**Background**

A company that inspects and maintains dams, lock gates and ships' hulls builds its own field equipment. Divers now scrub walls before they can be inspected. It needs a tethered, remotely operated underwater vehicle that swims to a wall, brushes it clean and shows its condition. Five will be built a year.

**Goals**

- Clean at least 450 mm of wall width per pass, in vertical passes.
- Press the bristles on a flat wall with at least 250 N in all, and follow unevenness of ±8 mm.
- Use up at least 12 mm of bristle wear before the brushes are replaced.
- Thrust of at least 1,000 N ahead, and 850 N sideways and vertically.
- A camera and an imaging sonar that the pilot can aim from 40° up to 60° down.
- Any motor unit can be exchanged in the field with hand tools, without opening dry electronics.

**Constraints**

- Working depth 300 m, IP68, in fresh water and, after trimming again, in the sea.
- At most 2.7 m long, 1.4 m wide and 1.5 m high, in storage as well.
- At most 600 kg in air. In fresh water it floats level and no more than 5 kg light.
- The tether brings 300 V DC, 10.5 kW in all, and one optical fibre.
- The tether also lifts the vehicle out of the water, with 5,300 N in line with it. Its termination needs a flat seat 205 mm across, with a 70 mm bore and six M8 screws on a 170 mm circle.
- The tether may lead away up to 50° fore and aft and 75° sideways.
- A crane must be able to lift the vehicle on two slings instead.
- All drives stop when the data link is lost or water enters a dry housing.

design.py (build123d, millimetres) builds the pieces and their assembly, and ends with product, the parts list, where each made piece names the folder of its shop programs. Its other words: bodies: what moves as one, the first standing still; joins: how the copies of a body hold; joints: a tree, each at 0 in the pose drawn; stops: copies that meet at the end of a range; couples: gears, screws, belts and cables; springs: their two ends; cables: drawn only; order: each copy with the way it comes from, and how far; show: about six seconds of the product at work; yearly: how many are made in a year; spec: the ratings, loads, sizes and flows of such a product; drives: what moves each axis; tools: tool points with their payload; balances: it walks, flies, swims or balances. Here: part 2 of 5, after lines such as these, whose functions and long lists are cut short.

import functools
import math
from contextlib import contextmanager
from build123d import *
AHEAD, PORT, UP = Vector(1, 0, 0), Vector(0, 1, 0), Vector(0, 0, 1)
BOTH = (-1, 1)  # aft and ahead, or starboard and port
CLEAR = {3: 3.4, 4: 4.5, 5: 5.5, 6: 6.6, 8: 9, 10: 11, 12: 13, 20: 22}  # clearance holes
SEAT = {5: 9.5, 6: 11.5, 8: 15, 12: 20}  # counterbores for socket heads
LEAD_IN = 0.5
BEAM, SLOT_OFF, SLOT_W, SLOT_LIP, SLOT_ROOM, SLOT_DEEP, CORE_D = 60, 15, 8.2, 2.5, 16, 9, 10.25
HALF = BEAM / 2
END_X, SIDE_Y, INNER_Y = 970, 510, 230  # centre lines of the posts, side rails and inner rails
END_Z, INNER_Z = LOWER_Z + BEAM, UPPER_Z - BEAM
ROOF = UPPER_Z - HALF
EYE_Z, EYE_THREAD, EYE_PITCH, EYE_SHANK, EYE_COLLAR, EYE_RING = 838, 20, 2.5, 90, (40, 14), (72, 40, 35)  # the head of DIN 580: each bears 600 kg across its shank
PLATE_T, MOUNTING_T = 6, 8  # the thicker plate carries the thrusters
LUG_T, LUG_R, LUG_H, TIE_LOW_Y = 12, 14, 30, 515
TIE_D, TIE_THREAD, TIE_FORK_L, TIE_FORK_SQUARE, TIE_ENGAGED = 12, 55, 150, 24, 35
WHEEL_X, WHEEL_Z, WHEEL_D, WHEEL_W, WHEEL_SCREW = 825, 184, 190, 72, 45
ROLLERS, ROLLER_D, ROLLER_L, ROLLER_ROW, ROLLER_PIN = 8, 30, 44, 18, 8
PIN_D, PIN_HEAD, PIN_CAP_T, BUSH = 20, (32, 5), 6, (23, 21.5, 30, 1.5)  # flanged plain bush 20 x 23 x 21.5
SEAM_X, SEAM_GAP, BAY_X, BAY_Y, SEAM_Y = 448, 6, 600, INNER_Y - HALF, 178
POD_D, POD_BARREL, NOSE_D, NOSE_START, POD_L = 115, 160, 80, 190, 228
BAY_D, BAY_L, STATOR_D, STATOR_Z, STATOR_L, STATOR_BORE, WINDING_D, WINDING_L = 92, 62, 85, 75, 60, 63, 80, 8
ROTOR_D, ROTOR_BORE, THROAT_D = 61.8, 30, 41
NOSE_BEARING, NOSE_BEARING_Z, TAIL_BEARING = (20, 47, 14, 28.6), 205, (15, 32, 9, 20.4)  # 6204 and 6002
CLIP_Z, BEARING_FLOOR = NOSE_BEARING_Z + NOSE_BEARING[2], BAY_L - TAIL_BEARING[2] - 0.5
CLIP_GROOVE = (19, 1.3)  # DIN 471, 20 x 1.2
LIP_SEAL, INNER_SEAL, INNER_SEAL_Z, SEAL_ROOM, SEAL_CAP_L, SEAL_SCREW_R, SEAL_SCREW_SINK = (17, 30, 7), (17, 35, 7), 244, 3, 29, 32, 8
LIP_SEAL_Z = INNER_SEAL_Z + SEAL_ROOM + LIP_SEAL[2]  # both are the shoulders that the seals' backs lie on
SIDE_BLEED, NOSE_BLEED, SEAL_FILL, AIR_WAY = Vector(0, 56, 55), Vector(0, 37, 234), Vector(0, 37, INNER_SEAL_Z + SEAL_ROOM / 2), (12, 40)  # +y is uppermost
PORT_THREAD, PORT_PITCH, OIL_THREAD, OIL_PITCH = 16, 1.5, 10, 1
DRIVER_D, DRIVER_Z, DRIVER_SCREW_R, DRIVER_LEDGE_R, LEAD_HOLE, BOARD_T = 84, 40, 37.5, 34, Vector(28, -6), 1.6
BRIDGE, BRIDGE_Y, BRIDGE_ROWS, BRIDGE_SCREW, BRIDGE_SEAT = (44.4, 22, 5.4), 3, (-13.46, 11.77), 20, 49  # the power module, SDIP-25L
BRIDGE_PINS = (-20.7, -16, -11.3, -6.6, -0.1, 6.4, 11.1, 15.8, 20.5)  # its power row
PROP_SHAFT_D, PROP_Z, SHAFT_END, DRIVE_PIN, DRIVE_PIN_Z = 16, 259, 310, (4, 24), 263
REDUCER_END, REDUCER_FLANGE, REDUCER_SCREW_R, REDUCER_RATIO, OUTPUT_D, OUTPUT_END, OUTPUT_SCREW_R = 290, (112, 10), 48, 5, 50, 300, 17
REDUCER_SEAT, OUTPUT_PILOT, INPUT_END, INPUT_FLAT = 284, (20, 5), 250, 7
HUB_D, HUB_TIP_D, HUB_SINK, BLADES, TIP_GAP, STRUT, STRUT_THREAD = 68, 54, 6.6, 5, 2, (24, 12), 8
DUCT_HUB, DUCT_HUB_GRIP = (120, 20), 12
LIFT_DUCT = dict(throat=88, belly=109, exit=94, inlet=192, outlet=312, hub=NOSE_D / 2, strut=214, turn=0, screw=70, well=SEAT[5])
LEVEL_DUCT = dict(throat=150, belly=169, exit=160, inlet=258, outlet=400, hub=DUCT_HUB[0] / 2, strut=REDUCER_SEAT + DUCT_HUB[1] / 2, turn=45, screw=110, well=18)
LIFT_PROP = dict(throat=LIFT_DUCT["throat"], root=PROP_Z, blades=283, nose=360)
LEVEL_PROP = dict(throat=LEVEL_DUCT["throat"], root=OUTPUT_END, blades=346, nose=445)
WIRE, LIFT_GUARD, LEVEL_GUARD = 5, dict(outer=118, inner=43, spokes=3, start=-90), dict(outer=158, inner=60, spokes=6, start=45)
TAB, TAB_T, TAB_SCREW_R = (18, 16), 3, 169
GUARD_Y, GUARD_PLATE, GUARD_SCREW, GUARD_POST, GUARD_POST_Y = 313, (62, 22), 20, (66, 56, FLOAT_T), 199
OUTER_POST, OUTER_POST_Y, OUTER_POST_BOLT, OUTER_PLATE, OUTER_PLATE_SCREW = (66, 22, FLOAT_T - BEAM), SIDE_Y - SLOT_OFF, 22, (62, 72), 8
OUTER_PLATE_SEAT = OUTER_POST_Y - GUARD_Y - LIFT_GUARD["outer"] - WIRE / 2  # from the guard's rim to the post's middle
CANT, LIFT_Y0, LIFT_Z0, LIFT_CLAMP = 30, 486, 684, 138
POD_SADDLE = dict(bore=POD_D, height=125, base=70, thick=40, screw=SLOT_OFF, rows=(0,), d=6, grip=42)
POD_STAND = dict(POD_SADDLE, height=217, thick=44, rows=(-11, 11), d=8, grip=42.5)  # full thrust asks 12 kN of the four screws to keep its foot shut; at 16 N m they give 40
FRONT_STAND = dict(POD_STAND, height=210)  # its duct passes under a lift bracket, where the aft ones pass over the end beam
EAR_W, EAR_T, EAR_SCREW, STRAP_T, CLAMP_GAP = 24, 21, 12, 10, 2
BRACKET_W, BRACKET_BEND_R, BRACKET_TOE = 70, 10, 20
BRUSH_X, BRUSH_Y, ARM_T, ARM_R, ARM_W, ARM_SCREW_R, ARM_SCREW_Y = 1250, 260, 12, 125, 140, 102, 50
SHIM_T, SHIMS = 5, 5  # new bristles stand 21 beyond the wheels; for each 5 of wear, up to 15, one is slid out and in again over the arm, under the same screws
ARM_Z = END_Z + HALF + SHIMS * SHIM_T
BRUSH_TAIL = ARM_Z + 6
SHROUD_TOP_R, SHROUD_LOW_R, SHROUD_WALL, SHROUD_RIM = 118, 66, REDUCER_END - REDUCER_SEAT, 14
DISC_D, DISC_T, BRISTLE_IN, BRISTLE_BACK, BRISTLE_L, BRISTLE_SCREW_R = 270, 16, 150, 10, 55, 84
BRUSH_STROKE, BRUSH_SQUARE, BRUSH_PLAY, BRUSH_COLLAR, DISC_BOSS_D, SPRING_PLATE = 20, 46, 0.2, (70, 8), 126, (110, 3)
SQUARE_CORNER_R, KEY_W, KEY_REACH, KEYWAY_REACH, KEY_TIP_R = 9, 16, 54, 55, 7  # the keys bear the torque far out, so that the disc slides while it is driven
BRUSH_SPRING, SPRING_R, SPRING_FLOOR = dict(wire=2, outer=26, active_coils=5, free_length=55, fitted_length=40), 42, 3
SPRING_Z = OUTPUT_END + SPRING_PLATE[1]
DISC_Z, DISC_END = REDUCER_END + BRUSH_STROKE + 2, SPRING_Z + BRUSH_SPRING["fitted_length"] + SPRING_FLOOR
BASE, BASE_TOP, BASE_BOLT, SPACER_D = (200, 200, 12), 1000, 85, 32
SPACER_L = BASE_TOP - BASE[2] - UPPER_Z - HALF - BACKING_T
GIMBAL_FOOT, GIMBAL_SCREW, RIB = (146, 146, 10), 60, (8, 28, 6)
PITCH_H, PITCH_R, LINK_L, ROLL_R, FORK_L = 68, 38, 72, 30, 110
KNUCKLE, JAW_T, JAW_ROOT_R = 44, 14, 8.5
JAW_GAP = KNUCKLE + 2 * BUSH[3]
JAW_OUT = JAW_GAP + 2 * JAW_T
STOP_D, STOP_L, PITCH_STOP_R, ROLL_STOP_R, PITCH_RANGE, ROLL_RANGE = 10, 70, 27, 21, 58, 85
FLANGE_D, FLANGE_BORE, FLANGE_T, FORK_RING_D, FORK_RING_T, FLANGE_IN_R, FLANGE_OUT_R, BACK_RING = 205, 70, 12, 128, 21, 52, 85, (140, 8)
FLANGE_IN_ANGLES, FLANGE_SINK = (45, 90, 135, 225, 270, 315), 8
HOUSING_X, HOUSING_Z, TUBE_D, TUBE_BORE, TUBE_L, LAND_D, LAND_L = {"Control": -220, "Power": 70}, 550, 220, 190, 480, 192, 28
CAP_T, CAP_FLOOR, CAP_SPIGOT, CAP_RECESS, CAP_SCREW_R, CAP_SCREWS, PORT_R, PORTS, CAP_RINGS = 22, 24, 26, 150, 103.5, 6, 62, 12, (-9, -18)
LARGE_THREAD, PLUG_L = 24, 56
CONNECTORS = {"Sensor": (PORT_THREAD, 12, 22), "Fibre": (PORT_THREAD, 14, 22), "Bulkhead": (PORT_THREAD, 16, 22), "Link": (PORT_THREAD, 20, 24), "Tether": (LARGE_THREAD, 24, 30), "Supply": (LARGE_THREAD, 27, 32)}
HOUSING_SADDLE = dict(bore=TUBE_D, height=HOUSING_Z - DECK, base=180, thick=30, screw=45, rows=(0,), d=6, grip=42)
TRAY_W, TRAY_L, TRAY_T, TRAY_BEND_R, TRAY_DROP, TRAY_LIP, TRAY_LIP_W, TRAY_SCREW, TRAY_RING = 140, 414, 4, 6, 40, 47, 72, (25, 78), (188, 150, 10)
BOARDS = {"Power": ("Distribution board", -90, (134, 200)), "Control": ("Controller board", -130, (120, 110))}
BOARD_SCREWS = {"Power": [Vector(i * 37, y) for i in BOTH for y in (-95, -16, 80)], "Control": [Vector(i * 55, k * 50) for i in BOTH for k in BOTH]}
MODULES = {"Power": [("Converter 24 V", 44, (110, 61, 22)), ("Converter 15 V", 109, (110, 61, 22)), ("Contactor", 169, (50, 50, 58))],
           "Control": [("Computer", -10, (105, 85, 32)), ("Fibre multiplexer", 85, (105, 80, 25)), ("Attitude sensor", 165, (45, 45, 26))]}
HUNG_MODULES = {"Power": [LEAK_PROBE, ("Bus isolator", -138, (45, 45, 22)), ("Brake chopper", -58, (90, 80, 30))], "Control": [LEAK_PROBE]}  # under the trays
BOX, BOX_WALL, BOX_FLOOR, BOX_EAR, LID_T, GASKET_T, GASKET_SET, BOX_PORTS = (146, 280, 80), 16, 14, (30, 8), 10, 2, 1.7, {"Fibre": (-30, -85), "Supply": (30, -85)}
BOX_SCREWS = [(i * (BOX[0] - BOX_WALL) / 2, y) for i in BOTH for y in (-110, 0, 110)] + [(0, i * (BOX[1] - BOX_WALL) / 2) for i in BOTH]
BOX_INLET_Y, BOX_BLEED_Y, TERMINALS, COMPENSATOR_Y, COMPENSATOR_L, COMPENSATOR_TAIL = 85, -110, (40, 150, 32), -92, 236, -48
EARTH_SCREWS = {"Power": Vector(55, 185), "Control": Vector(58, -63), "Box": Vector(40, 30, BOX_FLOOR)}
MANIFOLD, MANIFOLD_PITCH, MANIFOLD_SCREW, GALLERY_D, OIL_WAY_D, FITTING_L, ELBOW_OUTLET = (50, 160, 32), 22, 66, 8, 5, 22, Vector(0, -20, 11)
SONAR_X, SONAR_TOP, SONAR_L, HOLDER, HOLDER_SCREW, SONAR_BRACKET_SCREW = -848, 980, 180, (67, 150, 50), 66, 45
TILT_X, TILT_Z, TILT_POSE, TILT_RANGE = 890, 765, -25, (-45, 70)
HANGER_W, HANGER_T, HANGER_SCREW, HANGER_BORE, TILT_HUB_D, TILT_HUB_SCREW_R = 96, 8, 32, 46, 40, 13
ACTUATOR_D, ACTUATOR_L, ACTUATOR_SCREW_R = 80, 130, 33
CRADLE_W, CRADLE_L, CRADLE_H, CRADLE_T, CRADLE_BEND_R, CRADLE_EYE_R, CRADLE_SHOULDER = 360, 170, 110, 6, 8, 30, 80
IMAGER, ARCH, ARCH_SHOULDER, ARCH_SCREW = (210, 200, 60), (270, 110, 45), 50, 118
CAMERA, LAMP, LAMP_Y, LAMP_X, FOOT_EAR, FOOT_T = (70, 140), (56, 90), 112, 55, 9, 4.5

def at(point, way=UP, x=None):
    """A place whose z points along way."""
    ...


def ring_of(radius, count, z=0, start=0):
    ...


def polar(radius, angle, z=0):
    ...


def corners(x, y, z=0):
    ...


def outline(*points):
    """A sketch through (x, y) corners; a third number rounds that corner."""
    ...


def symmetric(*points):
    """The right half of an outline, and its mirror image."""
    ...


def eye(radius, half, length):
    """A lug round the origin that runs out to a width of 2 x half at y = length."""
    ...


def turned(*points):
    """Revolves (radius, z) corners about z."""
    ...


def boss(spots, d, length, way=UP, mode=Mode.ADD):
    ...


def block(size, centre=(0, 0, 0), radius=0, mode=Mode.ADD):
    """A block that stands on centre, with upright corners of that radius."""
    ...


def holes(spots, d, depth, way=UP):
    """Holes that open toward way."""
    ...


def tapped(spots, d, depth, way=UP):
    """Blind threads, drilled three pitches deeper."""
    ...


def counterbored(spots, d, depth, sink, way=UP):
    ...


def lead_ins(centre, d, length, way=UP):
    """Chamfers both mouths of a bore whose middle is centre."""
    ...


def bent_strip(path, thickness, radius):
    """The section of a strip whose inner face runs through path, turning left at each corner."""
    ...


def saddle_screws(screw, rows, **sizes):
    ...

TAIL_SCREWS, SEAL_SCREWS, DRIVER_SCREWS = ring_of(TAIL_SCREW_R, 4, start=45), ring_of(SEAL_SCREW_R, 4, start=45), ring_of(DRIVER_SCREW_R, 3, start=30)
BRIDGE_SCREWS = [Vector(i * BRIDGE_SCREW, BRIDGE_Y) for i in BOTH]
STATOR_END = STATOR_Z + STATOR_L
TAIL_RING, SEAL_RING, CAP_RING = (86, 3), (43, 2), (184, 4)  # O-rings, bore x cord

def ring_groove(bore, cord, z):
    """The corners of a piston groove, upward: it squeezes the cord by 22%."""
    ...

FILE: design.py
def shaft_rows():
    """From the tail journal, past the rotor's seat and the nose journal with its circlip groove, to the seal land."""
    tail, nose = TAIL_BEARING[0] / 2 + 0.005, NOSE_BEARING[0] / 2 + 0.005  # k5
    rotor, land, start = ROTOR_BORE / 2 - 0.015, LIP_SEAL[0] / 2, BAY_L - TAIL_BEARING[2]
    groove, end = CLIP_GROOVE[0] / 2, CLIP_Z + CLIP_GROOVE[1]
    return [(0, start), (tail - 0.6, start), (tail, start + 0.6), (tail, BAY_L), (9.5, BAY_L), (9.5, STATOR_Z - 3), (rotor - 0.6, STATOR_Z - 3), (rotor, STATOR_Z - 2.4),
            (rotor, STATOR_END), (17, STATOR_END), (17, STATOR_END + 5), (13, STATOR_END + 5), (13, NOSE_BEARING_Z), (nose, NOSE_BEARING_Z),
            (nose, CLIP_Z), (groove, CLIP_Z), (groove, end), (nose, end), (nose, end + 2), (nose - 0.6, end + 2.6), (land, end + 2.6)]


def make_propeller_shaft():
    r = PROP_SHAFT_D / 2 - 0.02
    with BuildPart() as part:
        turned(*shaft_rows(), (LIP_SEAL[0] / 2, PROP_Z - 4), (r, PROP_Z - 2), (r, SHAFT_END - 1), (r - 1, SHAFT_END), (0, SHAFT_END))
        holes([(PROP_SHAFT_D / 2, 0, DRIVE_PIN_Z)], DRIVE_PIN[0], PROP_SHAFT_D, AHEAD)
        tapped([(0, 0, SHAFT_END)], 8, 20)
    return part.part


def make_input_shaft():
    r = LIP_SEAL[0] / 2
    with BuildPart() as part:
        turned(*shaft_rows(), (r, INPUT_END - 1), (r - 1, INPUT_END), (0, INPUT_END))
        block((10, 2 * r, 30), (INPUT_FLAT + 5, 0, POD_L), mode=Mode.SUBTRACT)  # drives the reducer's input
    return part.part


def nose_spigot():
    r = NOSE_BEARING[1] / 2 - 0.04
    return [(19.5, CLIP_Z), (r - 0.5, CLIP_Z), (r, CLIP_Z + 1), *ring_groove(NOSE_BEARING[1], SEAL_RING[1], CLIP_Z + 4), (r, POD_L)]


def make_seal_cap():
    """Two seals in tandem face the oil, each on its own shoulder. The room between them is filled with oil, so it takes the sea's pressure and neither lip bears more than the compensator's."""
    r, top, inner, outer, mouth = NOSE_D / 2, POD_L + SEAL_CAP_L, INNER_SEAL[1] / 2, LIP_SEAL[1] / 2, INNER_SEAL_Z - INNER_SEAL[2]
    with BuildPart() as part:
        turned(*nose_spigot(), (r - 0.5, POD_L), (r, POD_L + 0.5), (r, top - 2), (r - 2, top), (10, top), (10, LIP_SEAL_Z), (outer, LIP_SEAL_Z), (outer, INNER_SEAL_Z + SEAL_ROOM + 1),
               (outer + 0.4, INNER_SEAL_Z + SEAL_ROOM), (outer + 0.4, INNER_SEAL_Z), (inner, INNER_SEAL_Z), (inner, mouth), (inner + 0.4, mouth - 1), (19.5, mouth - 1))
        counterbored([p + UP * top for p in SEAL_SCREWS], 5, SEAL_CAP_L, SEAL_SCREW_SINK)
        boss([NOSE_BLEED, SEAL_FILL], SEAT[5], r, PORT, Mode.SUBTRACT)
        tapped([NOSE_BLEED, SEAL_FILL], 5, 8, PORT)
        holes([NOSE_BLEED, SEAL_FILL], 2.5, NOSE_BLEED.Y, PORT)
    return part.part


def make_driver_board():
    with BuildPart() as part:
        boss([(0, 0, 0)], DRIVER_D, BOARD_T)
        holes([p + UP * BOARD_T for p in DRIVER_SCREWS], 3.2, BOARD_T)
        holes([LEAD_HOLE + UP * BOARD_T], 8, BOARD_T)  # for the motor's leads
        holes([p + UP * BOARD_T for p in BRIDGE_SCREWS], 6.5, BOARD_T)  # for the power module's screws
        holes([(x, BRIDGE_Y + BRIDGE_ROWS[0], BOARD_T) for x in BRIDGE_PINS], 1.5, BOARD_T)
    return part.part


# ---------------------------------------------------------------- thrusters

REDUCER_SCREWS, OUTPUT_SCREWS = ring_of(REDUCER_SCREW_R, 4), ring_of(OUTPUT_SCREW_R, 4)


def propeller(hand, throat, root, blades, nose):
    """Five blades whose pitch equals their diameter; hand is 1 for a right-handed one."""
    tip, r = throat - TIP_GAP, HUB_D / 2
    stations = [(r - 12, 44, 9), (0.5 * tip, 0.5 * tip + 17, 7), (0.75 * tip, 0.64 * tip + 14, 5), (tip + 1, 0.72 * tip + 10, 3.5)]  # radius, chord, thickness
    with BuildPart() as blade:
        for radius, chord, thickness in stations:
            with BuildSketch(Plane.YZ.offset(radius)):
                with Locations((0, blades)):
                    SlotOverall(chord, thickness, rotation=hand * math.degrees(math.atan(tip / math.pi / radius)))
        loft()
        boss([(0, 0, blades - 50)], 2 * tip, 100, mode=Mode.INTERSECT)
    with BuildPart() as part:
        turned((0, root), (r, root), (r, nose - 38), (HUB_TIP_D / 2, nose, 4), (0, nose))
        with PolarLocations(0, BLADES):
            add(blade.part)
        holes([(0, 0, nose)], CLEAR[8], nose - root)
        holes([(0, 0, nose)], 18, HUB_SINK)
        if root == PROP_Z:  # a slot takes the shaft's cross pin
            holes([(0, 0, root)], PROP_SHAFT_D + 0.3, SHAFT_END - root, -UP)
            block((DRIVE_PIN[1] + 2, DRIVE_PIN[0] + 0.3, DRIVE_PIN_Z - root + 3), (0, 0, root), mode=Mode.SUBTRACT)
        else:  # the heads of four screws in the reducer's flange are its drive dogs
            holes([(0, 0, root)], OUTPUT_PILOT[0] + 0.3, OUTPUT_PILOT[1] + 0.5, -UP)
            holes([p + UP * root for p in OUTPUT_SCREWS], 10.6, 6.5, -UP)
    return part.part


def make_right_lift_propeller():
    return propeller(1, **LIFT_PROP)


def make_left_lift_propeller():
    return propeller(-1, **LIFT_PROP)


def make_right_level_propeller():
    return propeller(1, **LEVEL_PROP)


def make_left_level_propeller():
    return propeller(-1, **LEVEL_PROP)


TAB_SCREWS = ring_of(TAB_SCREW_R, 4, LEVEL_DUCT["outlet"], start=LEVEL_DUCT["turn"])


def duct(throat, belly, exit, inlet, outlet, hub, strut, turn, screw, well, tabs=()):
    """A Kort nozzle on four struts, which slides over its hub and is screwed to it through them."""
    lip, straight, waist = (throat + belly) / 2 + 2, inlet + 53, inlet + 30
    with BuildPart() as part:
        with BuildSketch(Plane.XZ):
            with BuildLine():
                Polyline((throat, straight), (throat, outlet - 12), (throat + 1, outlet), (exit, outlet))
                Spline((exit, outlet), (belly - (belly - exit) * 0.35, outlet - 40), (belly - 0.5, waist), (belly - 2.5, inlet + 8), (lip + 1, inlet), (lip - 6, inlet + 8), (throat + 2, waist), (throat, straight))
            make_face()
        revolve(axis=Axis.Z)
        for way in ring_of(1, 4, start=turn):
            with BuildSketch(Plane(way * (hub - 4) + UP * strut, x_dir=UP, z_dir=way)):
                SlotOverall(*STRUT)
            extrude(amount=lip - hub + 4)
            holes([way * (belly + 1) + UP * strut], CLEAR[5], belly, way)
            holes([way * (belly + 1) + UP * strut], well, belly + 1 - (hub - STRUT_THREAD) - screw, way)
        holes([(0, 0, outlet)], 2 * hub + 0.5, outlet)
        if tabs:
            boss(tabs, 20, 44, -UP)
            holes(tabs, 3.3, 20)
    return part.part


def make_lift_duct():
    return duct(**LIFT_DUCT)


def make_level_duct():
    return duct(**LEVEL_DUCT, tabs=TAB_SCREWS)


def make_duct_hub():
    """Sits on the reducer's flange and takes the level duct's struts."""
    r, bore, top = DUCT_HUB[0] / 2, NOSE_D / 2 + 0.05, REDUCER_SEAT + DUCT_HUB[1]
    with BuildPart() as part:
        turned((bore + LEAD_IN, REDUCER_SEAT), (r - 1, REDUCER_SEAT), (r, REDUCER_SEAT + 1), (r, top - 1), (r - 1, top), (bore, top), (bore, REDUCER_SEAT + LEAD_IN))
        counterbored([p + UP * top for p in REDUCER_SCREWS], 6, DUCT_HUB[1], DUCT_HUB[1] - DUCT_HUB_GRIP)
        for way in ring_of(1, 4, start=LEVEL_DUCT["turn"]):
            tapped([way * r + UP * LEVEL_DUCT["strut"]], 5, 10, way)
    return part.part


def wire_ring(radius):
    with BuildPart() as part:
        Torus(radius, WIRE / 2)
    return part.part


def spoke_length(outer, inner, **spokes):
    return outer - inner - WIRE


def spoke(guard):
    with BuildPart() as part:
        Cylinder(WIRE / 2, spoke_length(**guard))
    return part.part


def make_lift_outer_ring():
    return wire_ring(LIFT_GUARD["outer"])


def make_lift_inner_ring():
    return wire_ring(LIFT_GUARD["inner"])


def make_level_outer_ring():
    return wire_ring(LEVEL_GUARD["outer"])


def make_level_inner_ring():
    return wire_ring(LEVEL_GUARD["inner"])


def make_lift_spoke():
    return spoke(LIFT_GUARD)


def make_level_spoke():
    return spoke(LEVEL_GUARD)


def make_guard_plate():
    with BuildPart() as part:
        block((*GUARD_PLATE, TAB_T), radius=5)
        holes([(i * GUARD_SCREW, 0, TAB_T) for i in BOTH], CLEAR[6], TAB_T)
    return part.part


def make_guard_tab():
    inner = TAB_SCREW_R - LEVEL_GUARD["outer"] - WIRE / 2
    with BuildPart() as part:
        block((*TAB, TAB_T), (TAB[0] / 2 - inner, 0, 0), 3)
        holes([(0, 0, TAB_T)], CLEAR[4], TAB_T)
    return part.part


GUARD_PLATE_Y = GUARD_Y - LIFT_GUARD["outer"] - WIRE / 2 - GUARD_PLATE[1] / 2
GUARD_POST_GRIP = 27
GUARD_POST_SCREWS = [Vector(i * SLOT_OFF, INNER_Y - HALF - GUARD_POST_Y, -SLOT_OFF) for i in BOTH]


def make_guard_post():
    """Stands on the upper inner rail and is screwed to its side, with +y toward its thruster."""
    width, depth, height = GUARD_POST
    rail = GUARD_POST_SCREWS[0].Y
    with BuildPart() as part:
        block((width, depth, height + HALF), (0, 0, -HALF), 10)
        block((2 * width, BEAM, HALF), (0, rail + HALF, -HALF), mode=Mode.SUBTRACT)
        extrude(Plane.YZ * outline((-2, height), (depth / 2, height - 52), (depth / 2, height)), width, both=True, mode=Mode.SUBTRACT)
        tapped([(i * GUARD_SCREW, GUARD_PLATE_Y - GUARD_POST_Y, height) for i in BOTH], 6, 16)
        counterbored([(p.X, -depth / 2, p.Z) for p in GUARD_POST_SCREWS], 6, depth, rail + depth / 2 - GUARD_POST_GRIP, -PORT)
    return part.part


OUTER_POST_SCREWS = [Vector(i * OUTER_POST_BOLT, 0) for i in BOTH]


def make_outer_guard_post():
    """Stands on the upper side rail, within the float's well, and holds a lift guard's outboard rim."""
    height = OUTER_POST[2]
    with BuildPart() as part:
        block(OUTER_POST, radius=5)
        tapped([(i * OUTER_PLATE_SCREW, 0, height) for i in BOTH], 6, 16)
        counterbored([p + UP * height for p in OUTER_POST_SCREWS], 6, height, height - GUARD_POST_GRIP)
    return part.part


def make_outer_guard_plate():
    """Its edge on y = 0 is welded to the guard's rim."""
    width, length = OUTER_PLATE
    with BuildPart() as part:
        block((width, length, TAB_T), (0, length / 2, 0), 5)
        holes([(i * OUTER_PLATE_SCREW, OUTER_PLATE_SEAT, TAB_T) for i in BOTH], CLEAR[6], TAB_T)
    return part.part


def saddle(bore, height, base, thick, screw, rows, d, grip):
    """The lower half of a clamp about z, standing on y = -height; its screws go down through its seat."""
    r, top = bore / 2, -CLAMP_GAP / 2
    ear = r + EAR_W
    with BuildPart() as part:
        extrude(symmetric((base / 2, -height), (base / 2, -r - 34, 30), (ear, -34, 12), (ear, top)), thick / 2, both=True)
        holes([(0, 0, thick / 2)], bore, thick)
        tapped([(i * (r + EAR_SCREW), top, 0) for i in BOTH], 8, 20, PORT)
        counterbored([(p.X, 0, p.Y) for p in saddle_screws(screw, rows)], d, height, height - grip, PORT)
    return part.part


def strap(bore, thick, **saddle_sizes):
    r, foot = bore / 2, CLAMP_GAP / 2
    with BuildPart() as part:
        with BuildSketch(Plane.XY.offset(-thick / 2)) as plan:
            Circle(r + STRAP_T)
            Rectangle(2 * (r + EAR_W), 2 * (foot + EAR_T))
            fillet([v for v in plan.vertices() if v.Y > foot and abs(v.X) < r + EAR_W - 1], 6.5)
            Circle(r, mode=Mode.SUBTRACT)
            split(bisect_by=Plane.XZ.offset(-foot), keep=Keep.BOTTOM)
        extrude(amount=thick)
        counterbored([(i * (r + EAR_SCREW), r, 0) for i in BOTH], 8, r, r - foot - EAR_T + 1, PORT)
    return part.part


def make_pod_saddle():
    return saddle(**POD_SADDLE)


def make_pod_stand():
    return saddle(**POD_STAND)


def make_front_stand():
    return saddle(**FRONT_STAND)


def make_pod_strap():
    return strap(**POD_SADDLE)


def lift_frame(x, side):
    """A lift thruster's pod: z runs up and inboard, y up and outboard."""
    return at((x, side * LIFT_Y0, LIFT_Z0), (0, -side * math.sin(math.radians(CANT)), math.cos(math.radians(CANT))), (side, 0, 0))


def bracket_path():
    """The lift bracket's upper face in (y, z), from under the inner rail, and the saddle's place on it."""
    seat = (lift_frame(0, 1) * Pos(0, -POD_SADDLE["height"], LIFT_CLAMP)).position - Vector(0, INNER_Y, INNER_Z - HALF)
    down = Vector(math.sin(math.radians(CANT)), -math.cos(math.radians(CANT)))
    seat = Vector(seat.Y, seat.Z)
    return Vector(-HALF, 0), seat - down * (seat.Y / down.Y), seat, down


def make_lift_bracket():
    start, knee, seat, down = bracket_path()
    t = MOUNTING_T
    path = [seat + down * BRACKET_TOE + Vector(down.Y, -down.X) * t, knee - Vector(t * math.tan(math.radians(45 - CANT / 2)), t), start - Vector(0, t)]
    with BuildPart() as part:
        extrude(Plane.YZ * bent_strip(path, t, BRACKET_BEND_R), BRACKET_W / 2, both=True)
        holes(corners(GUARD_SCREW, SLOT_OFF), CLEAR[6], t)
        holes([(i * SLOT_OFF, seat.X, seat.Y) for i in BOTH], 6, t, Vector(0, -down.Y, down.X))
    return part.part


# ---------------------------------------------------------------- brushes

ARM_SCREWS, SHROUD_SCREWS = ring_of(ARM_SCREW_R, 6, start=30), ring_of(ARM_SCREW_R, 6)  # the shroud lies a quarter turn from the arm
ARM_RAIL_SCREWS = [p + AHEAD * (END_X - BRUSH_X) for p in corners(SLOT_OFF, ARM_SCREW_Y)]
BRISTLE_SCREWS, SPRING_SEATS = ring_of(BRISTLE_SCREW_R, 4), ring_of(SPRING_R, 4, SPRING_Z, start=45)
SHROUD_TOP = BRUSH_TAIL - ARM_Z


def make_brush_arm():
    with BuildPart() as part:
        extrude(Rot(0, 0, 90) * eye(ARM_R, ARM_W / 2, BRUSH_X - END_X + HALF), ARM_T)
        holes([(0, 0, ARM_T)], POD_D + 1, ARM_T)
        holes([p + UP * ARM_T for p in ARM_SCREWS + ARM_RAIL_SCREWS], CLEAR[6], ARM_T)
    return part.part


def make_arm_shim():
    with BuildPart() as part:
        block((BEAM, ARM_W, SHIM_T), radius=4)
        with BuildSketch():
            with Locations(*[(SLOT_OFF, i * ARM_SCREW_Y) for i in BOTH]):
                SlotCenterToCenter(BEAM, CLEAR[6])
        extrude(amount=SHIM_T, mode=Mode.SUBTRACT)
    return part.part


def make_brush_shroud():
    """Hangs under the arm and carries the reducer on its floor."""
    floor, rim = REDUCER_SEAT, SHROUD_TOP + SHROUD_RIM
    with BuildPart() as part:
        turned((ARM_SCREW_R - 14, SHROUD_TOP), (SHROUD_TOP_R, SHROUD_TOP), (SHROUD_TOP_R, rim), (SHROUD_LOW_R, REDUCER_END, 4), (NOSE_D / 2 + 0.3, REDUCER_END),
               (NOSE_D / 2 + 0.3, floor), (SHROUD_LOW_R - SHROUD_WALL, floor), (SHROUD_TOP_R - SHROUD_WALL, rim), (ARM_SCREW_R - 14, rim))
        holes([p + UP * SHROUD_TOP for p in SHROUD_SCREWS], 7, SHROUD_RIM, -UP)  # for heat-set inserts
        holes([p + UP * REDUCER_END for p in REDUCER_SCREWS], CLEAR[6], SHROUD_WALL)
        holes([(0, -SHROUD_TOP_R, floor - 20)], 14, SHROUD_TOP_R - 20, -PORT)  # floods and drains
    return part.part


def drive_square(z, length, reach, play=0, mode=Mode.ADD):
    """Two of its corners run out into keys, between the springs."""
    corner, side = (BRUSH_SQUARE / 2 + play) * math.sqrt(2), KEY_W / 2 + play
    quarter = [(reach, side, KEY_TIP_R), (corner - side, side, SQUARE_CORNER_R), (0, corner, SQUARE_CORNER_R)]
    extrude(Pos(0, 0, z) * symmetric(*[(x, -y, r) for x, y, r in reversed(quarter)], *quarter), length, mode=mode)


def make_spring_plate():
    d, t = SPRING_PLATE
    with BuildPart() as part:
        add(ring(OUTPUT_PILOT[0] + 0.2, d, t))
        holes([p + UP * t for p in OUTPUT_SCREWS], CLEAR[6], t)
    return part.part


def make_brush_hub():
    """Its square guides the disc, its keys drive it, and its collar stops it."""
    width, t = BRUSH_COLLAR
    with BuildPart() as part:
        drive_square(SPRING_Z, DISC_END - SPRING_Z, KEY_REACH)
        with BuildSketch(Plane.XY.offset(DISC_END)):
            SlotOverall(2 * KEYWAY_REACH, width)
        extrude(amount=t)
        holes([(0, 0, SPRING_Z)], OUTPUT_PILOT[0], OUTPUT_PILOT[1], -UP)
        counterbored([p + UP * (DISC_END + t) for p in OUTPUT_SCREWS], 6, DISC_END + t - SPRING_Z, t)
    return part.part


def make_brush_disc():
    r, end, well, floor = DISC_D / 2, DISC_Z + DISC_T, SPRING_PLATE[0] / 2 + 2, SPRING_Z + BRUSH_STROKE
    with BuildPart() as part:
        turned((0, floor), (well, floor), (well, DISC_Z), (r - 4, DISC_Z), (r, DISC_Z + 4), (r, end), (BRISTLE_IN / 2 - 1, end), (DISC_BOSS_D / 2, DISC_END), (0, DISC_END))
        drive_square(floor, DISC_END - floor, KEYWAY_REACH, BRUSH_PLAY, Mode.SUBTRACT)
        holes(SPRING_SEATS, BRUSH_SPRING["outer"] + 1, BRUSH_SPRING["fitted_length"], -UP)
        holes([p + UP * end for p in BRISTLE_SCREWS], 6, DISC_T)
    return part.part


def make_brush_spring():
    return ring(BRUSH_SPRING["outer"] - 2 * BRUSH_SPRING["wire"], BRUSH_SPRING["outer"], BRUSH_SPRING["fitted_length"])


# ---------------------------------------------------------------- tether gimbal

def make_base_plate():
    with BuildPart() as part:
        block(BASE, radius=10)
        holes(corners(BASE_BOLT, BASE_BOLT, BASE[2]), CLEAR[12], BASE[2])
        holes(corners(GIMBAL_SCREW, GIMBAL_SCREW, BASE[2]), 10, BASE[2])
    return part.part


def make_base_spacer():
    with BuildPart() as part:
        turned((CLEAR[12] / 2, 0), (SPACER_D / 2 - 1, 0), (SPACER_D / 2, 1), (SPACER_D / 2, SPACER_L - 1), (SPACER_D / 2 - 1, SPACER_L), (CLEAR[12] / 2, SPACER_L))
    return part.part


def make_gimbal_foot():
    t = GIMBAL_FOOT[2]
    with BuildPart() as part:
        block(GIMBAL_FOOT, radius=12)
        extrude(Plane.XZ * Pos(0, PITCH_H) * Rot(0, 0, 180) * eye(PITCH_R, PITCH_R, PITCH_H - t), KNUCKLE / 2, both=True)
        for p in corners(30, 58, t):
            block(RIB, p, 2)
        holes(corners(GIMBAL_SCREW, GIMBAL_SCREW, t), CLEAR[10], t)
        holes([(0, KNUCKLE / 2, PITCH_H)], BUSH[0], KNUCKLE, PORT)
        lead_ins((0, 0, PITCH_H), BUSH[0], KNUCKLE, PORT)
        extrude(Plane.XZ * Pos(0, PITCH_H) * stop_slot(PITCH_STOP_R, PITCH_RANGE), KNUCKLE, both=True, mode=Mode.SUBTRACT)
    return part.part


def stop_slot(radius, swing):
    """The arc over a pivot in which the stop dowel runs; the jaws hide it."""
    with BuildSketch() as slot:
        with BuildLine(mode=Mode.PRIVATE) as path:
            CenterArc((0, 0), radius, 90 - swing, 2 * swing)
        SlotArc(path.wire(), STOP_D + 0.3)
    return slot.sketch


def jaws(start, root):
    return symmetric((JAW_GAP / 2, start), (JAW_GAP / 2, root, JAW_ROOT_R))


def make_gimbal_link():
    """Straddles the foot on the pitch pin (y) and carries the roll pin (x)."""
    neck = PITCH_R + 3
    with BuildPart() as part:
        extrude(Plane.XZ * eye(PITCH_R, KNUCKLE / 2, neck - 6), JAW_OUT / 2, both=True)
        extrude(Plane.YZ * Pos(0, LINK_L) * Rot(0, 0, 180) * eye(ROLL_R, JAW_OUT / 2, LINK_L - neck), KNUCKLE / 2, both=True)
        block((KNUCKLE, JAW_OUT, 6), (0, 0, neck - 6))
        fillet(part.edges().filter_by(Axis.Y).filter_by(lambda e: abs(e.center().Z - neck + 6) < 0.01 and e.length > KNUCKLE), JAW_ROOT_R)
        extrude(Plane.YZ * jaws(-2 * PITCH_R, neck + 2), PITCH_R, both=True, mode=Mode.SUBTRACT)
        holes([(0, JAW_OUT / 2, PITCH_STOP_R)], STOP_D, JAW_OUT, PORT)
        holes([(0, JAW_OUT / 2, 0)], PIN_D, JAW_OUT, PORT)
        lead_ins((0, 0, 0), PIN_D, JAW_OUT, PORT)
        holes([(KNUCKLE / 2, 0, LINK_L)], BUSH[0], KNUCKLE, AHEAD)
        lead_ins((0, 0, LINK_L), BUSH[0], KNUCKLE, AHEAD)
        extrude(Plane.YZ * Pos(0, LINK_L) * stop_slot(ROLL_STOP_R, ROLL_RANGE), KNUCKLE, both=True, mode=Mode.SUBTRACT)
    return part.part


def make_gimbal_fork():
    """Straddles the link on the roll pin (x) and carries the tether flange on its ring."""
    under, r = FORK_L - FORK_RING_T, FORK_RING_D / 2
    with BuildPart() as part:
        extrude(Plane.YZ * eye(ROLL_R, ROLL_R, ROLL_R), r, both=True)
        extrude(Plane.YZ * symmetric((ROLL_R, ROLL_R), (ROLL_R + 8, under, JAW_ROOT_R), (r + 1, under), (r + 1, FORK_L)), r, both=True)
        extrude(Plane.XZ * symmetric((JAW_OUT / 2, -r), (JAW_OUT / 2, under), (r + 1, under), (r + 1, FORK_L)), r, both=True, mode=Mode.INTERSECT)
        boss([(0, 0, -r)], FORK_RING_D, FORK_L + r, mode=Mode.INTERSECT)
        extrude(Plane.XZ * jaws(-r, under), r, both=True, mode=Mode.SUBTRACT)
        holes([(JAW_OUT / 2, 0, ROLL_STOP_R)], STOP_D, JAW_OUT, AHEAD)
        holes([(0, 0, FORK_L)], FLANGE_BORE, FORK_RING_T + JAW_ROOT_R)
        holes([(JAW_OUT / 2, 0, 0)], PIN_D, JAW_OUT, AHEAD)
        lead_ins((0, 0, 0), PIN_D, JAW_OUT, AHEAD)
        tapped([polar(FLANGE_IN_R, a, FORK_L) for a in FLANGE_IN_ANGLES], 8, 15)
    return part.part


FLANGE_SCREWS = ring_of(FLANGE_OUT_R, 6, start=45)


def make_tether_flange():
    r, bore = FLANGE_D / 2, FLANGE_BORE / 2
    with BuildPart() as part:
        turned((bore, 0), (r, 0), (r, FLANGE_T - 2), (r - 2, FLANGE_T), (bore + 2, FLANGE_T), (bore, FLANGE_T - 2))
        with Locations(*[polar(FLANGE_IN_R, a, FLANGE_T) for a in FLANGE_IN_ANGLES]):
            CounterSinkHole(CLEAR[8] / 2, 9, counter_sink_angle=90)
        counterbored([p + UP * FLANGE_T for p in FLANGE_SCREWS], 8, FLANGE_T, FLANGE_SINK)
    return part.part


def make_flange_ring():
    bore, t = BACK_RING
    with BuildPart() as part:
        boss([(0, 0, 0)], FLANGE_D, t)
        holes([(0, 0, t)], bore, t)
        holes([p + UP * t for p in FLANGE_SCREWS], 8, t)
    return part.part


# ---------------------------------------------------------------- pressure housings and junction box

CAP_BOLTS, CAP_PORTS = ring_of(CAP_SCREW_R, CAP_SCREWS), ring_of(PORT_R, PORTS, start=180 / PORTS)
TRAY_SCREWS = [Vector(i * TRAY_SCREW[0], -TRAY_SCREW[1]) for i in BOTH]


def make_housing_tube():
    r, end = TUBE_D / 2, TUBE_L / 2
    half = [(r, end - 1), (r - 1, end), (LAND_D / 2 + 1.5, end), (LAND_D / 2, end - 4), (LAND_D / 2, end - LAND_L), (TUBE_BORE / 2, end - LAND_L - 2)]
    with BuildPart() as part:
        turned(*half, *[(x, -z) for x, z in reversed(half)])
        for i in BOTH:
            tapped([p + UP * i * end for p in CAP_BOLTS], 6, 16, UP * i)
    return part.part

def cap_blank():
    r, spigot, floor = TUBE_D / 2, LAND_D / 2 - 0.04, CAP_T - CAP_FLOOR
    turned((0, floor), (CAP_RECESS / 2, floor), (CAP_RECESS / 2, -CAP_SPIGOT), (spigot - 0.8, -CAP_SPIGOT), (spigot, 2 - CAP_SPIGOT),
           *ring_groove(LAND_D, CAP_RING[1], CAP_RINGS[1]), *ring_groove(LAND_D, CAP_RING[1], CAP_RINGS[0]), (spigot, 0), (r - 1, 0), (r, 1), (r, CAP_T - 1), (r - 1, CAP_T), (0, CAP_T))
    holes([p + UP * CAP_T for p in CAP_BOLTS], CLEAR[6], CAP_T)


def make_end_cap():
    """Carries the tray and all of a housing's sockets, so that they are wired in the open. For service the housing is unstrapped and taken to the bench."""
    with BuildPart() as part:
        cap_blank()
        holes([p + UP * CAP_T for p in CAP_PORTS], PORT_THREAD, CAP_FLOOR)
        holes([(0, 0, CAP_T)], LARGE_THREAD, CAP_FLOOR)
        tapped([p - UP * CAP_SPIGOT for p in TRAY_SCREWS], 5, 12, -UP)
    return part.part


def make_blind_cap():
    with BuildPart() as part:
        cap_blank()
        holes([(0, 0, CAP_T)], PORT_THREAD, CAP_FLOOR)  # for venting and the vacuum test
    return part.part


def make_housing_saddle():
    return saddle(**HOUSING_SADDLE)


def make_housing_strap():
    return strap(**HOUSING_SADDLE)


def board_posts(housing):
    return [p + PORT * BOARDS[housing][1] for p in BOARD_SCREWS[housing]]


def module_screws(y, size):
    return [Vector(i * (size[0] / 2 + 6), y) for i in BOTH]


def tray(housing):
    """Its deck lies on z = 0; one lip is screwed to the end cap and the other to the tray ring."""
    end = TRAY_L / 2 - TRAY_T
    with BuildPart() as part:
        extrude(Plane.YZ * bent_strip([(end, -TRAY_LIP), (end, -TRAY_T), (-end, -TRAY_T), (-end, -TRAY_LIP)], TRAY_T, TRAY_BEND_R), TRAY_W / 2, both=True)
        extrude(Plane.XZ * symmetric((TRAY_LIP_W / 2, -TRAY_LIP), (TRAY_W / 2, -TRAY_T - TRAY_BEND_R - 6), (TRAY_W / 2, 1)), TRAY_L, both=True, mode=Mode.INTERSECT)
        for i in BOTH:
            holes([(p.X, i * TRAY_L / 2, p.Y + TRAY_DROP) for p in TRAY_SCREWS], CLEAR[5], TRAY_T, PORT * i)
        holes(board_posts(housing), 3, TRAY_T)
        holes([p for name, y, size in MODULES[housing] + HUNG_MODULES[housing] for p in module_screws(y, size)] + [EARTH_SCREWS[housing]], 4, TRAY_T)
    return part.part


def make_power_tray():
    return tray("Power")


def make_control_tray():
    return tray("Control")


def make_tray_ring():
    outer, bore, t = TRAY_RING
    with BuildPart() as part:
        boss([(0, 0, 0)], outer, t)
        holes([(0, 0, t)], bore, t)
        holes([p + UP * t for p in TRAY_SCREWS], 5, t)
    return part.part


def board(housing):
    with BuildPart() as part:
        block((*BOARDS[housing][2], BOARD_T))
        holes([p + UP * BOARD_T for p in BOARD_SCREWS[housing]], 3.2, BOARD_T)
    return part.part


def make_distribution_board():
    return board("Power")


def make_controller_board():
    return board("Control")


BOX_EAR_SCREWS = corners(SLOT_OFF, (BOX[1] + BOX_EAR[0]) / 2)
BOX_ROOM = (BOX[0] - 2 * BOX_WALL, BOX[1] - 2 * BOX_WALL)
TERMINAL_SCREWS = [Vector(0, i * (TERMINALS[1] / 2 + 6)) for i in BOTH]


def make_junction_box():
    with BuildPart() as part:
        block((BOX[0], BOX[1] + 2 * BOX_EAR[0], BOX_EAR[1]), radius=14)
        block(BOX, radius=14)
        block((*BOX_ROOM, BOX[2]), (0, 0, BOX_FLOOR), 14, Mode.SUBTRACT)
        tapped([(*p, BOX[2]) for p in BOX_SCREWS], 6, 16)
        tapped([*[p + UP * BOX_FLOOR for p in TERMINAL_SCREWS], EARTH_SCREWS["Box"]], 4, 7)
        holes([p + UP * BOX_EAR[1] for p in BOX_EAR_SCREWS], CLEAR[6], BOX_EAR[1])
    return part.part


def make_box_gasket():
    with BuildPart() as part:
        block((*BOX[:2], GASKET_T), radius=14)
        block((*BOX_ROOM, GASKET_T), radius=14, mode=Mode.SUBTRACT)
        holes([(*p, GASKET_T) for p in BOX_SCREWS], CLEAR[6], GASKET_T)
    return part.part


def make_box_lid():
    with BuildPart() as part:
        block((*BOX[:2], LID_T), radius=14)
        holes([(*p, LID_T) for p in BOX_SCREWS], CLEAR[6], LID_T)
        for kind, port in {"Tether": (0, 0), **BOX_PORTS}.items():
            holes([(*port, LID_T)], CONNECTORS[kind][0], LID_T)
        holes([(0, y, LID_T) for y in (BOX_INLET_Y, BOX_BLEED_Y)], OIL_THREAD, LID_T)
    return part.part


MANIFOLD_SCREWS = corners(SLOT_OFF, MANIFOLD_SCREW)


def manifold_port(way, k=0):
    """The mouth of a port on the face that looks along way, k pitches to port of its middle."""
    return Vector(way.X * MANIFOLD[0] / 2, way.Y * MANIFOLD[1] / 2 + k * MANIFOLD_PITCH, MANIFOLD[2] / 2)


def make_oil_manifold():
    """One gallery joins the compensator to the ten pods and the junction box."""
    with BuildPart() as part:
        block(MANIFOLD, radius=4)
        holes([manifold_port(PORT)], GALLERY_D, MANIFOLD[1], PORT)
        holes([manifold_port(AHEAD, k) for k in range(-2, 3)], OIL_WAY_D, MANIFOLD[0], AHEAD)
        for i in BOTH:
            for way, ports in ((AHEAD * i, range(-2, 3)), (PORT * i, [0])):
                holes([manifold_port(way, k) for k in ports], OIL_THREAD, 10, way)
                holes([manifold_port(way, k) for k in ports], OIL_THREAD - OIL_PITCH, 13, way)
        holes([p + UP * MANIFOLD[2] for p in MANIFOLD_SCREWS], CLEAR[6], MANIFOLD[2])
    return part.part


# ---------------------------------------------------------------- sensor mounts

def holder_half():
    """Its clamping face looks toward -x."""
    depth, width, height = HOLDER
    extrude(outline((CLAMP_GAP / 2, -width / 2), (depth, -width / 2, 4), (depth, width / 2, 4), (CLAMP_GAP / 2, width / 2)), height)
    holes([(0, 0, height)], POD_D, height)


def holder_screws(x):
    return [Vector(x, i * HOLDER_SCREW, HOLDER[2] / 2) for i in BOTH]


def make_sonar_holder():
    with BuildPart() as part:
        holder_half()
        tapped(holder_screws(CLAMP_GAP / 2), 6, 25, -AHEAD)
        tapped(holder_screws(HOLDER[0]), 6, 22, AHEAD)
    return part.part


def make_sonar_clamp():
    with BuildPart() as part:
        holder_half()
        holes(holder_screws(HOLDER[0]), CLEAR[6], HOLDER[0], AHEAD)
    return part.part


SONAR_BACK = SONAR_X - HOLDER[0] + END_X  # the bracket's upright, from the middle of the end beam
SONAR_BRACKET_H = SONAR_TOP - ROOF - 6


def make_sonar_bracket():
    with BuildPart() as part:
        extrude(Plane.XZ * bent_strip([(-HALF, PLATE_T), (SONAR_BACK - PLATE_T, PLATE_T), (SONAR_BACK - PLATE_T, SONAR_BRACKET_H)], PLATE_T, BRACKET_BEND_R), HOLDER[1] / 2, both=True)
        holes(corners(SLOT_OFF, SONAR_BRACKET_SCREW, PLATE_T), CLEAR[6], PLATE_T)
        holes([(SONAR_BACK, i * HOLDER_SCREW, SONAR_TOP - ROOF - HOLDER[2] / 2) for i in BOTH], CLEAR[6], PLATE_T, AHEAD)
    return part.part


HANGER_SCREWS = [p + PORT * (INNER_Z - TILT_Z) for p in corners(HANGER_SCREW, SLOT_OFF)]
ACTUATOR_SCREWS, TILT_HUB_SCREWS = ring_of(ACTUATOR_SCREW_R, 4, start=45), ring_of(TILT_HUB_SCREW_R, 4, start=45)
TILT_HUB_L = BAY_Y - CRADLE_W / 2


def make_tilt_hanger():
    with BuildPart() as part:
        extrude(eye(HANGER_W / 2 - 4, HANGER_W / 2, ROOF - TILT_Z - 2), HANGER_T)
        holes([(0, 0, HANGER_T)], HANGER_BORE, HANGER_T)
        lead_ins((0, 0, HANGER_T / 2), HANGER_BORE, HANGER_T)
        holes([p + UP * HANGER_T for p in HANGER_SCREWS], CLEAR[6], HANGER_T)
        holes([p + UP * HANGER_T for p in ACTUATOR_SCREWS], CLEAR[5], HANGER_T)
    return part.part


def make_tilt_bush():
    """Its collar lies between hanger and cradle, so that it can't work out."""
    r, seat, end = TILT_HUB_D / 2, HANGER_BORE / 2 + 0.05, TILT_HUB_L - 1.5
    with BuildPart() as part:
        turned((r + 0.5, 0), (seat - 0.6, 0), (seat, 0.6), (seat, HANGER_T), (r + 8, HANGER_T), (r + 8, end), (r, end), (r, 0.5))
    return part.part


def make_tilt_stub():
    r = TILT_HUB_D / 2 - 0.15
    with BuildPart() as part:
        turned((0, -6), (r - 1, -6), (r, -5), (r, TILT_HUB_L - 0.5), (r - 0.5, TILT_HUB_L), (0, TILT_HUB_L))
        tapped([p + UP * TILT_HUB_L for p in TILT_HUB_SCREWS], 5, 12)
    return part.part


def foot_screws(size, x, y):
    return [Vector(x, y + i * (size[0] / 2 + FOOT_EAR)) for i in BOTH]


CAMERA_SCREWS, LAMP_SCREWS = foot_screws(CAMERA, 0, 0), [p for i in BOTH for p in foot_screws(LAMP, LAMP_X, i * LAMP_Y)]


def make_tilt_cradle():
    """Bent from one blank: a deck at z = CRADLE_H and an arm at each side that reaches down to the tilt axis (y)."""
    inner, under = CRADLE_W / 2 - CRADLE_T, CRADLE_H - CRADLE_T
    with BuildPart() as part:
        extrude(Plane.YZ * bent_strip([(inner, -CRADLE_EYE_R), (inner, under), (-inner, under), (-inner, -CRADLE_EYE_R)], CRADLE_T, CRADLE_BEND_R), CRADLE_L / 2, both=True)
        extrude(Plane.XZ * cradle_arm(), CRADLE_W, both=True, mode=Mode.INTERSECT)
        holes([(p.X, CRADLE_W / 2, p.Y) for p in TILT_HUB_SCREWS], CLEAR[5], CRADLE_W, PORT)
        holes([(0, i * ARCH_SCREW, CRADLE_H) for i in BOTH], CLEAR[8], CRADLE_T)
        holes([p + UP * CRADLE_H for p in CAMERA_SCREWS + LAMP_SCREWS], 5, CRADLE_T)
    return part.part


def cradle_arm():
    with BuildSketch() as arm:
        add(eye(CRADLE_EYE_R, CRADLE_L / 2, CRADLE_SHOULDER))
        add(symmetric((CRADLE_L / 2, CRADLE_SHOULDER), (CRADLE_L / 2, CRADLE_H)))
    return arm.sketch


def make_imager_arch():
    """Clamps the imaging sonar on the cradle's deck; its feet stand just clear of it."""
    width, height, t = ARCH
    with BuildPart() as part:
        extrude(symmetric((width / 2, 1), (width / 2, height - ARCH_SHOULDER, 6), (width / 2 - ARCH_SHOULDER, height, 6)), t / 2, both=True)
        extrude(symmetric((IMAGER[1] / 2 + 0.5, 0), (IMAGER[1] / 2 + 0.5, IMAGER[2], 8.5)), t, both=True, mode=Mode.SUBTRACT)
        tapped([(i * ARCH_SCREW, 1, 0) for i in BOTH], 8, 21, -PORT)
    return part.part


# ---------------------------------------------------------------- bought parts

CAP_HEAD = {3: (5.5, 2.5), 4: (7, 3), 5: (8.5, 4), 6: (10, 5), 8: (13, 6), 10: (16, 8), 12: (18, 10)}  # ISO 4762: head and key
NUT = {12: (18, 10.8, 14.4)}  # ISO 7040: flats, nut and overall height


def hexagon(flats, z, height, mode=Mode.ADD):
    extrude(Pos(0, 0, z) * outline(*[tuple(p)[:2] for p in ring_of(flats / math.sqrt(3), 6)]), height, mode=mode)


def make_cap_screw(d, length):
    head, key = CAP_HEAD[d]
    with BuildPart() as part:
        turned((0, -length), (d / 2, -length), (d / 2, 0), (head / 2, 0), (head / 2, 0.9 * d), (head / 2 - 0.1 * d, d), (0, d))
        hexagon(key, 0.45 * d, d, Mode.SUBTRACT)
    return part.part


def make_countersunk_screw():
    with BuildPart() as part:
        turned((0, -25), (4, -25), (4, -4.96), (8.96, 0), (0, 0))
        hexagon(5, -3.5, 4, Mode.SUBTRACT)
    return part.part


def make_tapping_screw():
    with BuildPart() as part:
        turned((0, -16), (0.4, -16), (2.1, -12.6), (2.1, 0), (4, 0), (4, 2), (2.6, 3.5), (0, 3.5))
    return part.part


def make_hexagon_bolt():
    with BuildPart() as part:
        boss([(0, 0, 0)], 12, 160, -UP)
        hexagon(18, 0, 7.5)
    return part.part


def make_lock_nut(d):
    flats, height, overall = NUT[d]
    with BuildPart() as part:
        hexagon(flats, 0, height)
        boss([(0, 0, 0)], 0.92 * flats, overall)
        holes([(0, 0, overall)], d, overall)
    return part.part


def make_nut(d, flats, height):
    with BuildPart() as part:
        hexagon(flats, 0, height)
        holes([(0, 0, height)], d, height)
    return part.part


def ring(bore, outside, width):
    with BuildPart() as part:
        boss([(0, 0, 0)], outside, width)
        holes([(0, 0, width)], bore, width)
    return part.part


def make_threaded_insert():
    with BuildPart() as part:
        boss([(0, 0, 0)], 7, 12, -UP)
        holes([(0, 0, 0)], 6, 12)
    return part.part


def make_slot_nut():
    """Its sprung ball bears on the slot's floor and keeps it where it is set."""
    with BuildPart() as part:
        extrude(Plane.YZ * symmetric((4.2, -5.8), (6.75, -3.2), (6.75, 0), (3.9, 0), (3.9, 1.2)), 9, both=True)
        holes([(0, 0, 1.2)], 6, 7)
        with Locations((6, 0, SLOT_LIP - SLOT_DEEP + 2)):
            Sphere(2)
    return part.part


def make_dowel(d, length):
    with BuildPart() as part:
        turned((0, 0), (0.4 * d, 0), (d / 2, 0.1 * d), (d / 2, length - 0.1 * d), (0.4 * d, length), (0, length))
    return part.part


def make_o_ring(bore, cord):
    with BuildPart() as part:
        Torus((bore + cord) / 2, cord / 2)
    return part.part


def make_bearing_inner(bore, outside, width, shoulder):
    with BuildPart() as part:
        add(ring(bore, shoulder, width))
        lead_ins((0, 0, width / 2), bore, width)
    return part.part


def make_bearing_outer(bore, outside, width, shoulder):
    r = outside / 2
    with BuildPart() as part:
        turned((shoulder / 2 + 0.2, 0.3), (r - 3, 0.3), (r - 3, 0), (r, 0, 0.6), (r, width, 0.6), (r - 3, width), (r - 3, width - 0.3), (shoulder / 2 + 0.2, width - 0.3))
    return part.part


def make_circlip():
    inner = CLIP_GROOVE[0] / 2
    with BuildPart() as part:
        boss([(0, 0.5, 0)], 23.2, 1.2)
        block((11.6, 7, 1.2), (0, -inner, 0), 1)
        holes([(0, 0, 1.2)], 2 * inner, 1.2)
        block((3.6, 10, 1.2), (0, -inner, 0), mode=Mode.SUBTRACT)
        holes([(i * 3.8, -10.9, 1.2) for i in BOTH], 2, 1.2)
    return part.part


def make_lip_seal(bore, outside, width):
    with BuildPart() as part:
        turned((bore / 2 + 1, 0), (outside / 2, 0), (outside / 2, width), (outside / 2 - 1.5, width), (outside / 2 - 1.5, 1.5), (bore / 2 + 2.5, 1.5), (bore / 2 + 2.5, width - 1), (bore / 2 + 1, width - 1), (bore / 2, width - 2), (bore / 2, width - 2.5))
    return part.part


def make_flanged_bush():
    outside, length, flange, t = BUSH
    with BuildPart() as part:
        turned((PIN_D / 2 + 0.02, t), (flange / 2, t), (flange / 2, 0), (outside / 2, 0), (outside / 2, t - length), (PIN_D / 2 + 0.02, t - length))
    return part.part


def make_stator():
    inner, end = STATOR_BORE / 2, WINDING_D / 2 - 1.5
    with BuildPart() as part:
        turned((inner, STATOR_Z), (inner + 1, STATOR_Z), (inner + 1, STATOR_Z - WINDING_L, 2), (end, STATOR_Z - WINDING_L, 2), (end, STATOR_Z), (STATOR_D / 2, STATOR_Z),
               (STATOR_D / 2, STATOR_END, 0.8), (end, STATOR_END), (end, STATOR_END + WINDING_L, 2), (inner + 1, STATOR_END + WINDING_L, 2), (inner + 1, STATOR_END), (inner, STATOR_END))
    return part.part


def make_rotor():
    with BuildPart() as part:
        boss([(0, 0, STATOR_Z)], ROTOR_D, STATOR_L)
        holes([(0, 0, STATOR_END)], ROTOR_BORE, STATOR_L)
        lead_ins((0, 0, STATOR_Z + STATOR_L / 2), ROTOR_BORE, STATOR_L)
        holes(ring_of(21.5, 6, STATOR_END), 7, STATOR_L)
    return part.part


def make_reducer_case():
    flange, t = REDUCER_FLANGE
    seat = REDUCER_SEAT
    with BuildPart() as part:
        turned(*nose_spigot(), (NOSE_D / 2, POD_L), (NOSE_D / 2, seat - t), (flange / 2, seat - t), (flange / 2, seat), (NOSE_D / 2, seat), (NOSE_D / 2, REDUCER_END),
               (OUTPUT_D / 2 + 0.2, REDUCER_END), (OUTPUT_D / 2 + 0.2, INPUT_END + 4), (19.5, INPUT_END + 4))
        counterbored([p + UP * REDUCER_END for p in SEAL_SCREWS], 5, REDUCER_END - POD_L, 6)
        holes([p + UP * seat for p in REDUCER_SCREWS], 6, t)
    return part.part


def make_reducer_input():
    length = INPUT_END - POD_L
    with BuildPart() as part:
        boss([(0, 0, POD_L)], 30, length + 4)
        holes([(0, 0, POD_L)], LIP_SEAL[0] + 0.03, length + 1, -UP)
        block((3, 12, length + 1), (INPUT_FLAT + 1.52, 0, POD_L))
    return part.part


def make_reducer_output():
    pilot, height = OUTPUT_PILOT
    with BuildPart() as part:
        boss([(0, 0, OUTPUT_END)], OUTPUT_D, OUTPUT_END - INPUT_END - 4.3, -UP)
        boss([(0, 0, OUTPUT_END)], pilot - 0.1, height)
        holes([p + UP * OUTPUT_END for p in OUTPUT_SCREWS], 6, 18)
        holes([(0, 0, OUTPUT_END + height)], 8, 20)
    return part.part


def make_bristle_ring():
    back = DISC_Z + DISC_T + BRISTLE_BACK
    with BuildPart() as part:
        boss([(0, 0, back)], DISC_D - 6, BRISTLE_BACK, -UP)
        holes([(0, 0, back)], BRISTLE_IN, BRISTLE_BACK)
        holes([p + UP * back for p in BRISTLE_SCREWS], CLEAR[6], BRISTLE_BACK)
        with Locations(*ring_of(DISC_D / 2 - 12, 36, back), *ring_of(DISC_D / 2 - 33, 30, back)):
            Cone(7, 9.5, BRISTLE_L, align=(Align.CENTER, Align.CENTER, Align.MIN))
    return part.part


ROLLER_R = (WHEEL_D - ROLLER_D) / 2


def make_wheel_rollers():
    """One row of barrel rollers on their pins."""
    end = ROLLER_D / 2 - 3
    with BuildPart() as barrel:
        with BuildSketch():
            with BuildLine():
                Polyline((ROLLER_R + end, ROLLER_L / 2), (ROLLER_R, ROLLER_L / 2), (ROLLER_R, -ROLLER_L / 2), (ROLLER_R + end, -ROLLER_L / 2))
                ThreePointArc((ROLLER_R + end, -ROLLER_L / 2), (WHEEL_D / 2, 0), (ROLLER_R + end, ROLLER_L / 2))
            make_face()
        revolve(axis=Axis((ROLLER_R, 0, 0), PORT))
    with BuildPart() as part:
        with BuildSketch():
            RegularPolygon(ROLLER_R + ROLLER_PIN / 2, ROLLERS, major_radius=False, rotation=180 / ROLLERS)
            RegularPolygon(ROLLER_R - ROLLER_PIN / 2, ROLLERS, major_radius=False, rotation=180 / ROLLERS, mode=Mode.SUBTRACT)
        extrude(amount=ROLLER_PIN / 2, both=True)
        with PolarLocations(0, ROLLERS):
            add(barrel.part)
    return part.part


ROLLER_ROWS = [Pos(0, 0, i * ROLLER_ROW) * Rot(0, 0, (i + 1) * 90 / ROLLERS) for i in BOTH]


def make_wheel_hub():
    with BuildSketch() as star:
        Circle(WHEEL_D / 2 - 3)
        with PolarLocations(ROLLER_R + 5, ROLLERS):
            RectangleRounded(ROLLER_D + 14, ROLLER_L + 3, 5, mode=Mode.SUBTRACT)
    with BuildPart() as part:
        Cylinder(28, WHEEL_W)
        for row in ROLLER_ROWS:
            extrude(row * star.sketch, 9, both=True)
            add(row * make_wheel_rollers(), mode=Mode.SUBTRACT)
        Cylinder(BUSH[0] / 2, WHEEL_W, mode=Mode.SUBTRACT)
    return part.part


def make_tie_fork():
    """The pin lies on the origin, along y; the rod screws in along z."""
    with BuildPart() as part:
        block((TIE_FORK_SQUARE, TIE_FORK_SQUARE, 80), (0, 0, -14), 3)
        boss([(-TIE_FORK_SQUARE / 2 - 4, 0, 52)], 12, TIE_FORK_SQUARE + 8, AHEAD)  # the pin that holds its shank
        boss([(0, 0, 0)], 18, TIE_FORK_L)
        block((30, LUG_T + 0.4, 41), (0, 0, -15), mode=Mode.SUBTRACT)
        holes([(0, TIE_FORK_SQUARE / 2, 0)], 12.1, TIE_FORK_SQUARE, PORT)
        holes([(0, 0, TIE_FORK_L)], TIE_D, TIE_THREAD)
    return part.part


def make_eye_bolt():
    outside, inside, centre = EYE_RING
    with BuildPart() as part:
        boss([(0, 0, 0)], EYE_THREAD, EYE_SHANK, -UP)
        boss([(0, 0, 0)], *EYE_COLLAR)
        with Locations(at((0, 0, centre), PORT)):
            Torus((outside + inside) / 4, (outside - inside) / 4)
    return part.part


def make_screw_plug(d, length, collar):
    with BuildPart() as part:
        turned((0, -length), (d / 2, -length), (d / 2, 0), (collar / 2, 0), (collar / 2, 3), (0, 3))
        hexagon(d / 2, -2, 5, Mode.SUBTRACT)
    return part.part


def make_bulkhead(kind):
    """A keyed subsea socket: its thread points to -z, and the plug's sleeve screws on its barrel."""
    d, barrel, flats = CONNECTORS[kind]
    with BuildPart() as part:
        boss([(0, 0, 0)], d, 16, -UP)
        hexagon(flats, 0, 6)
        boss([(0, 0, 0)], barrel, 20)
        holes([(0, 0, 20)], barrel - 5, 10)
        block((2, 2, 10), (barrel / 2 - 2.5, 0, 10))
    return part.part
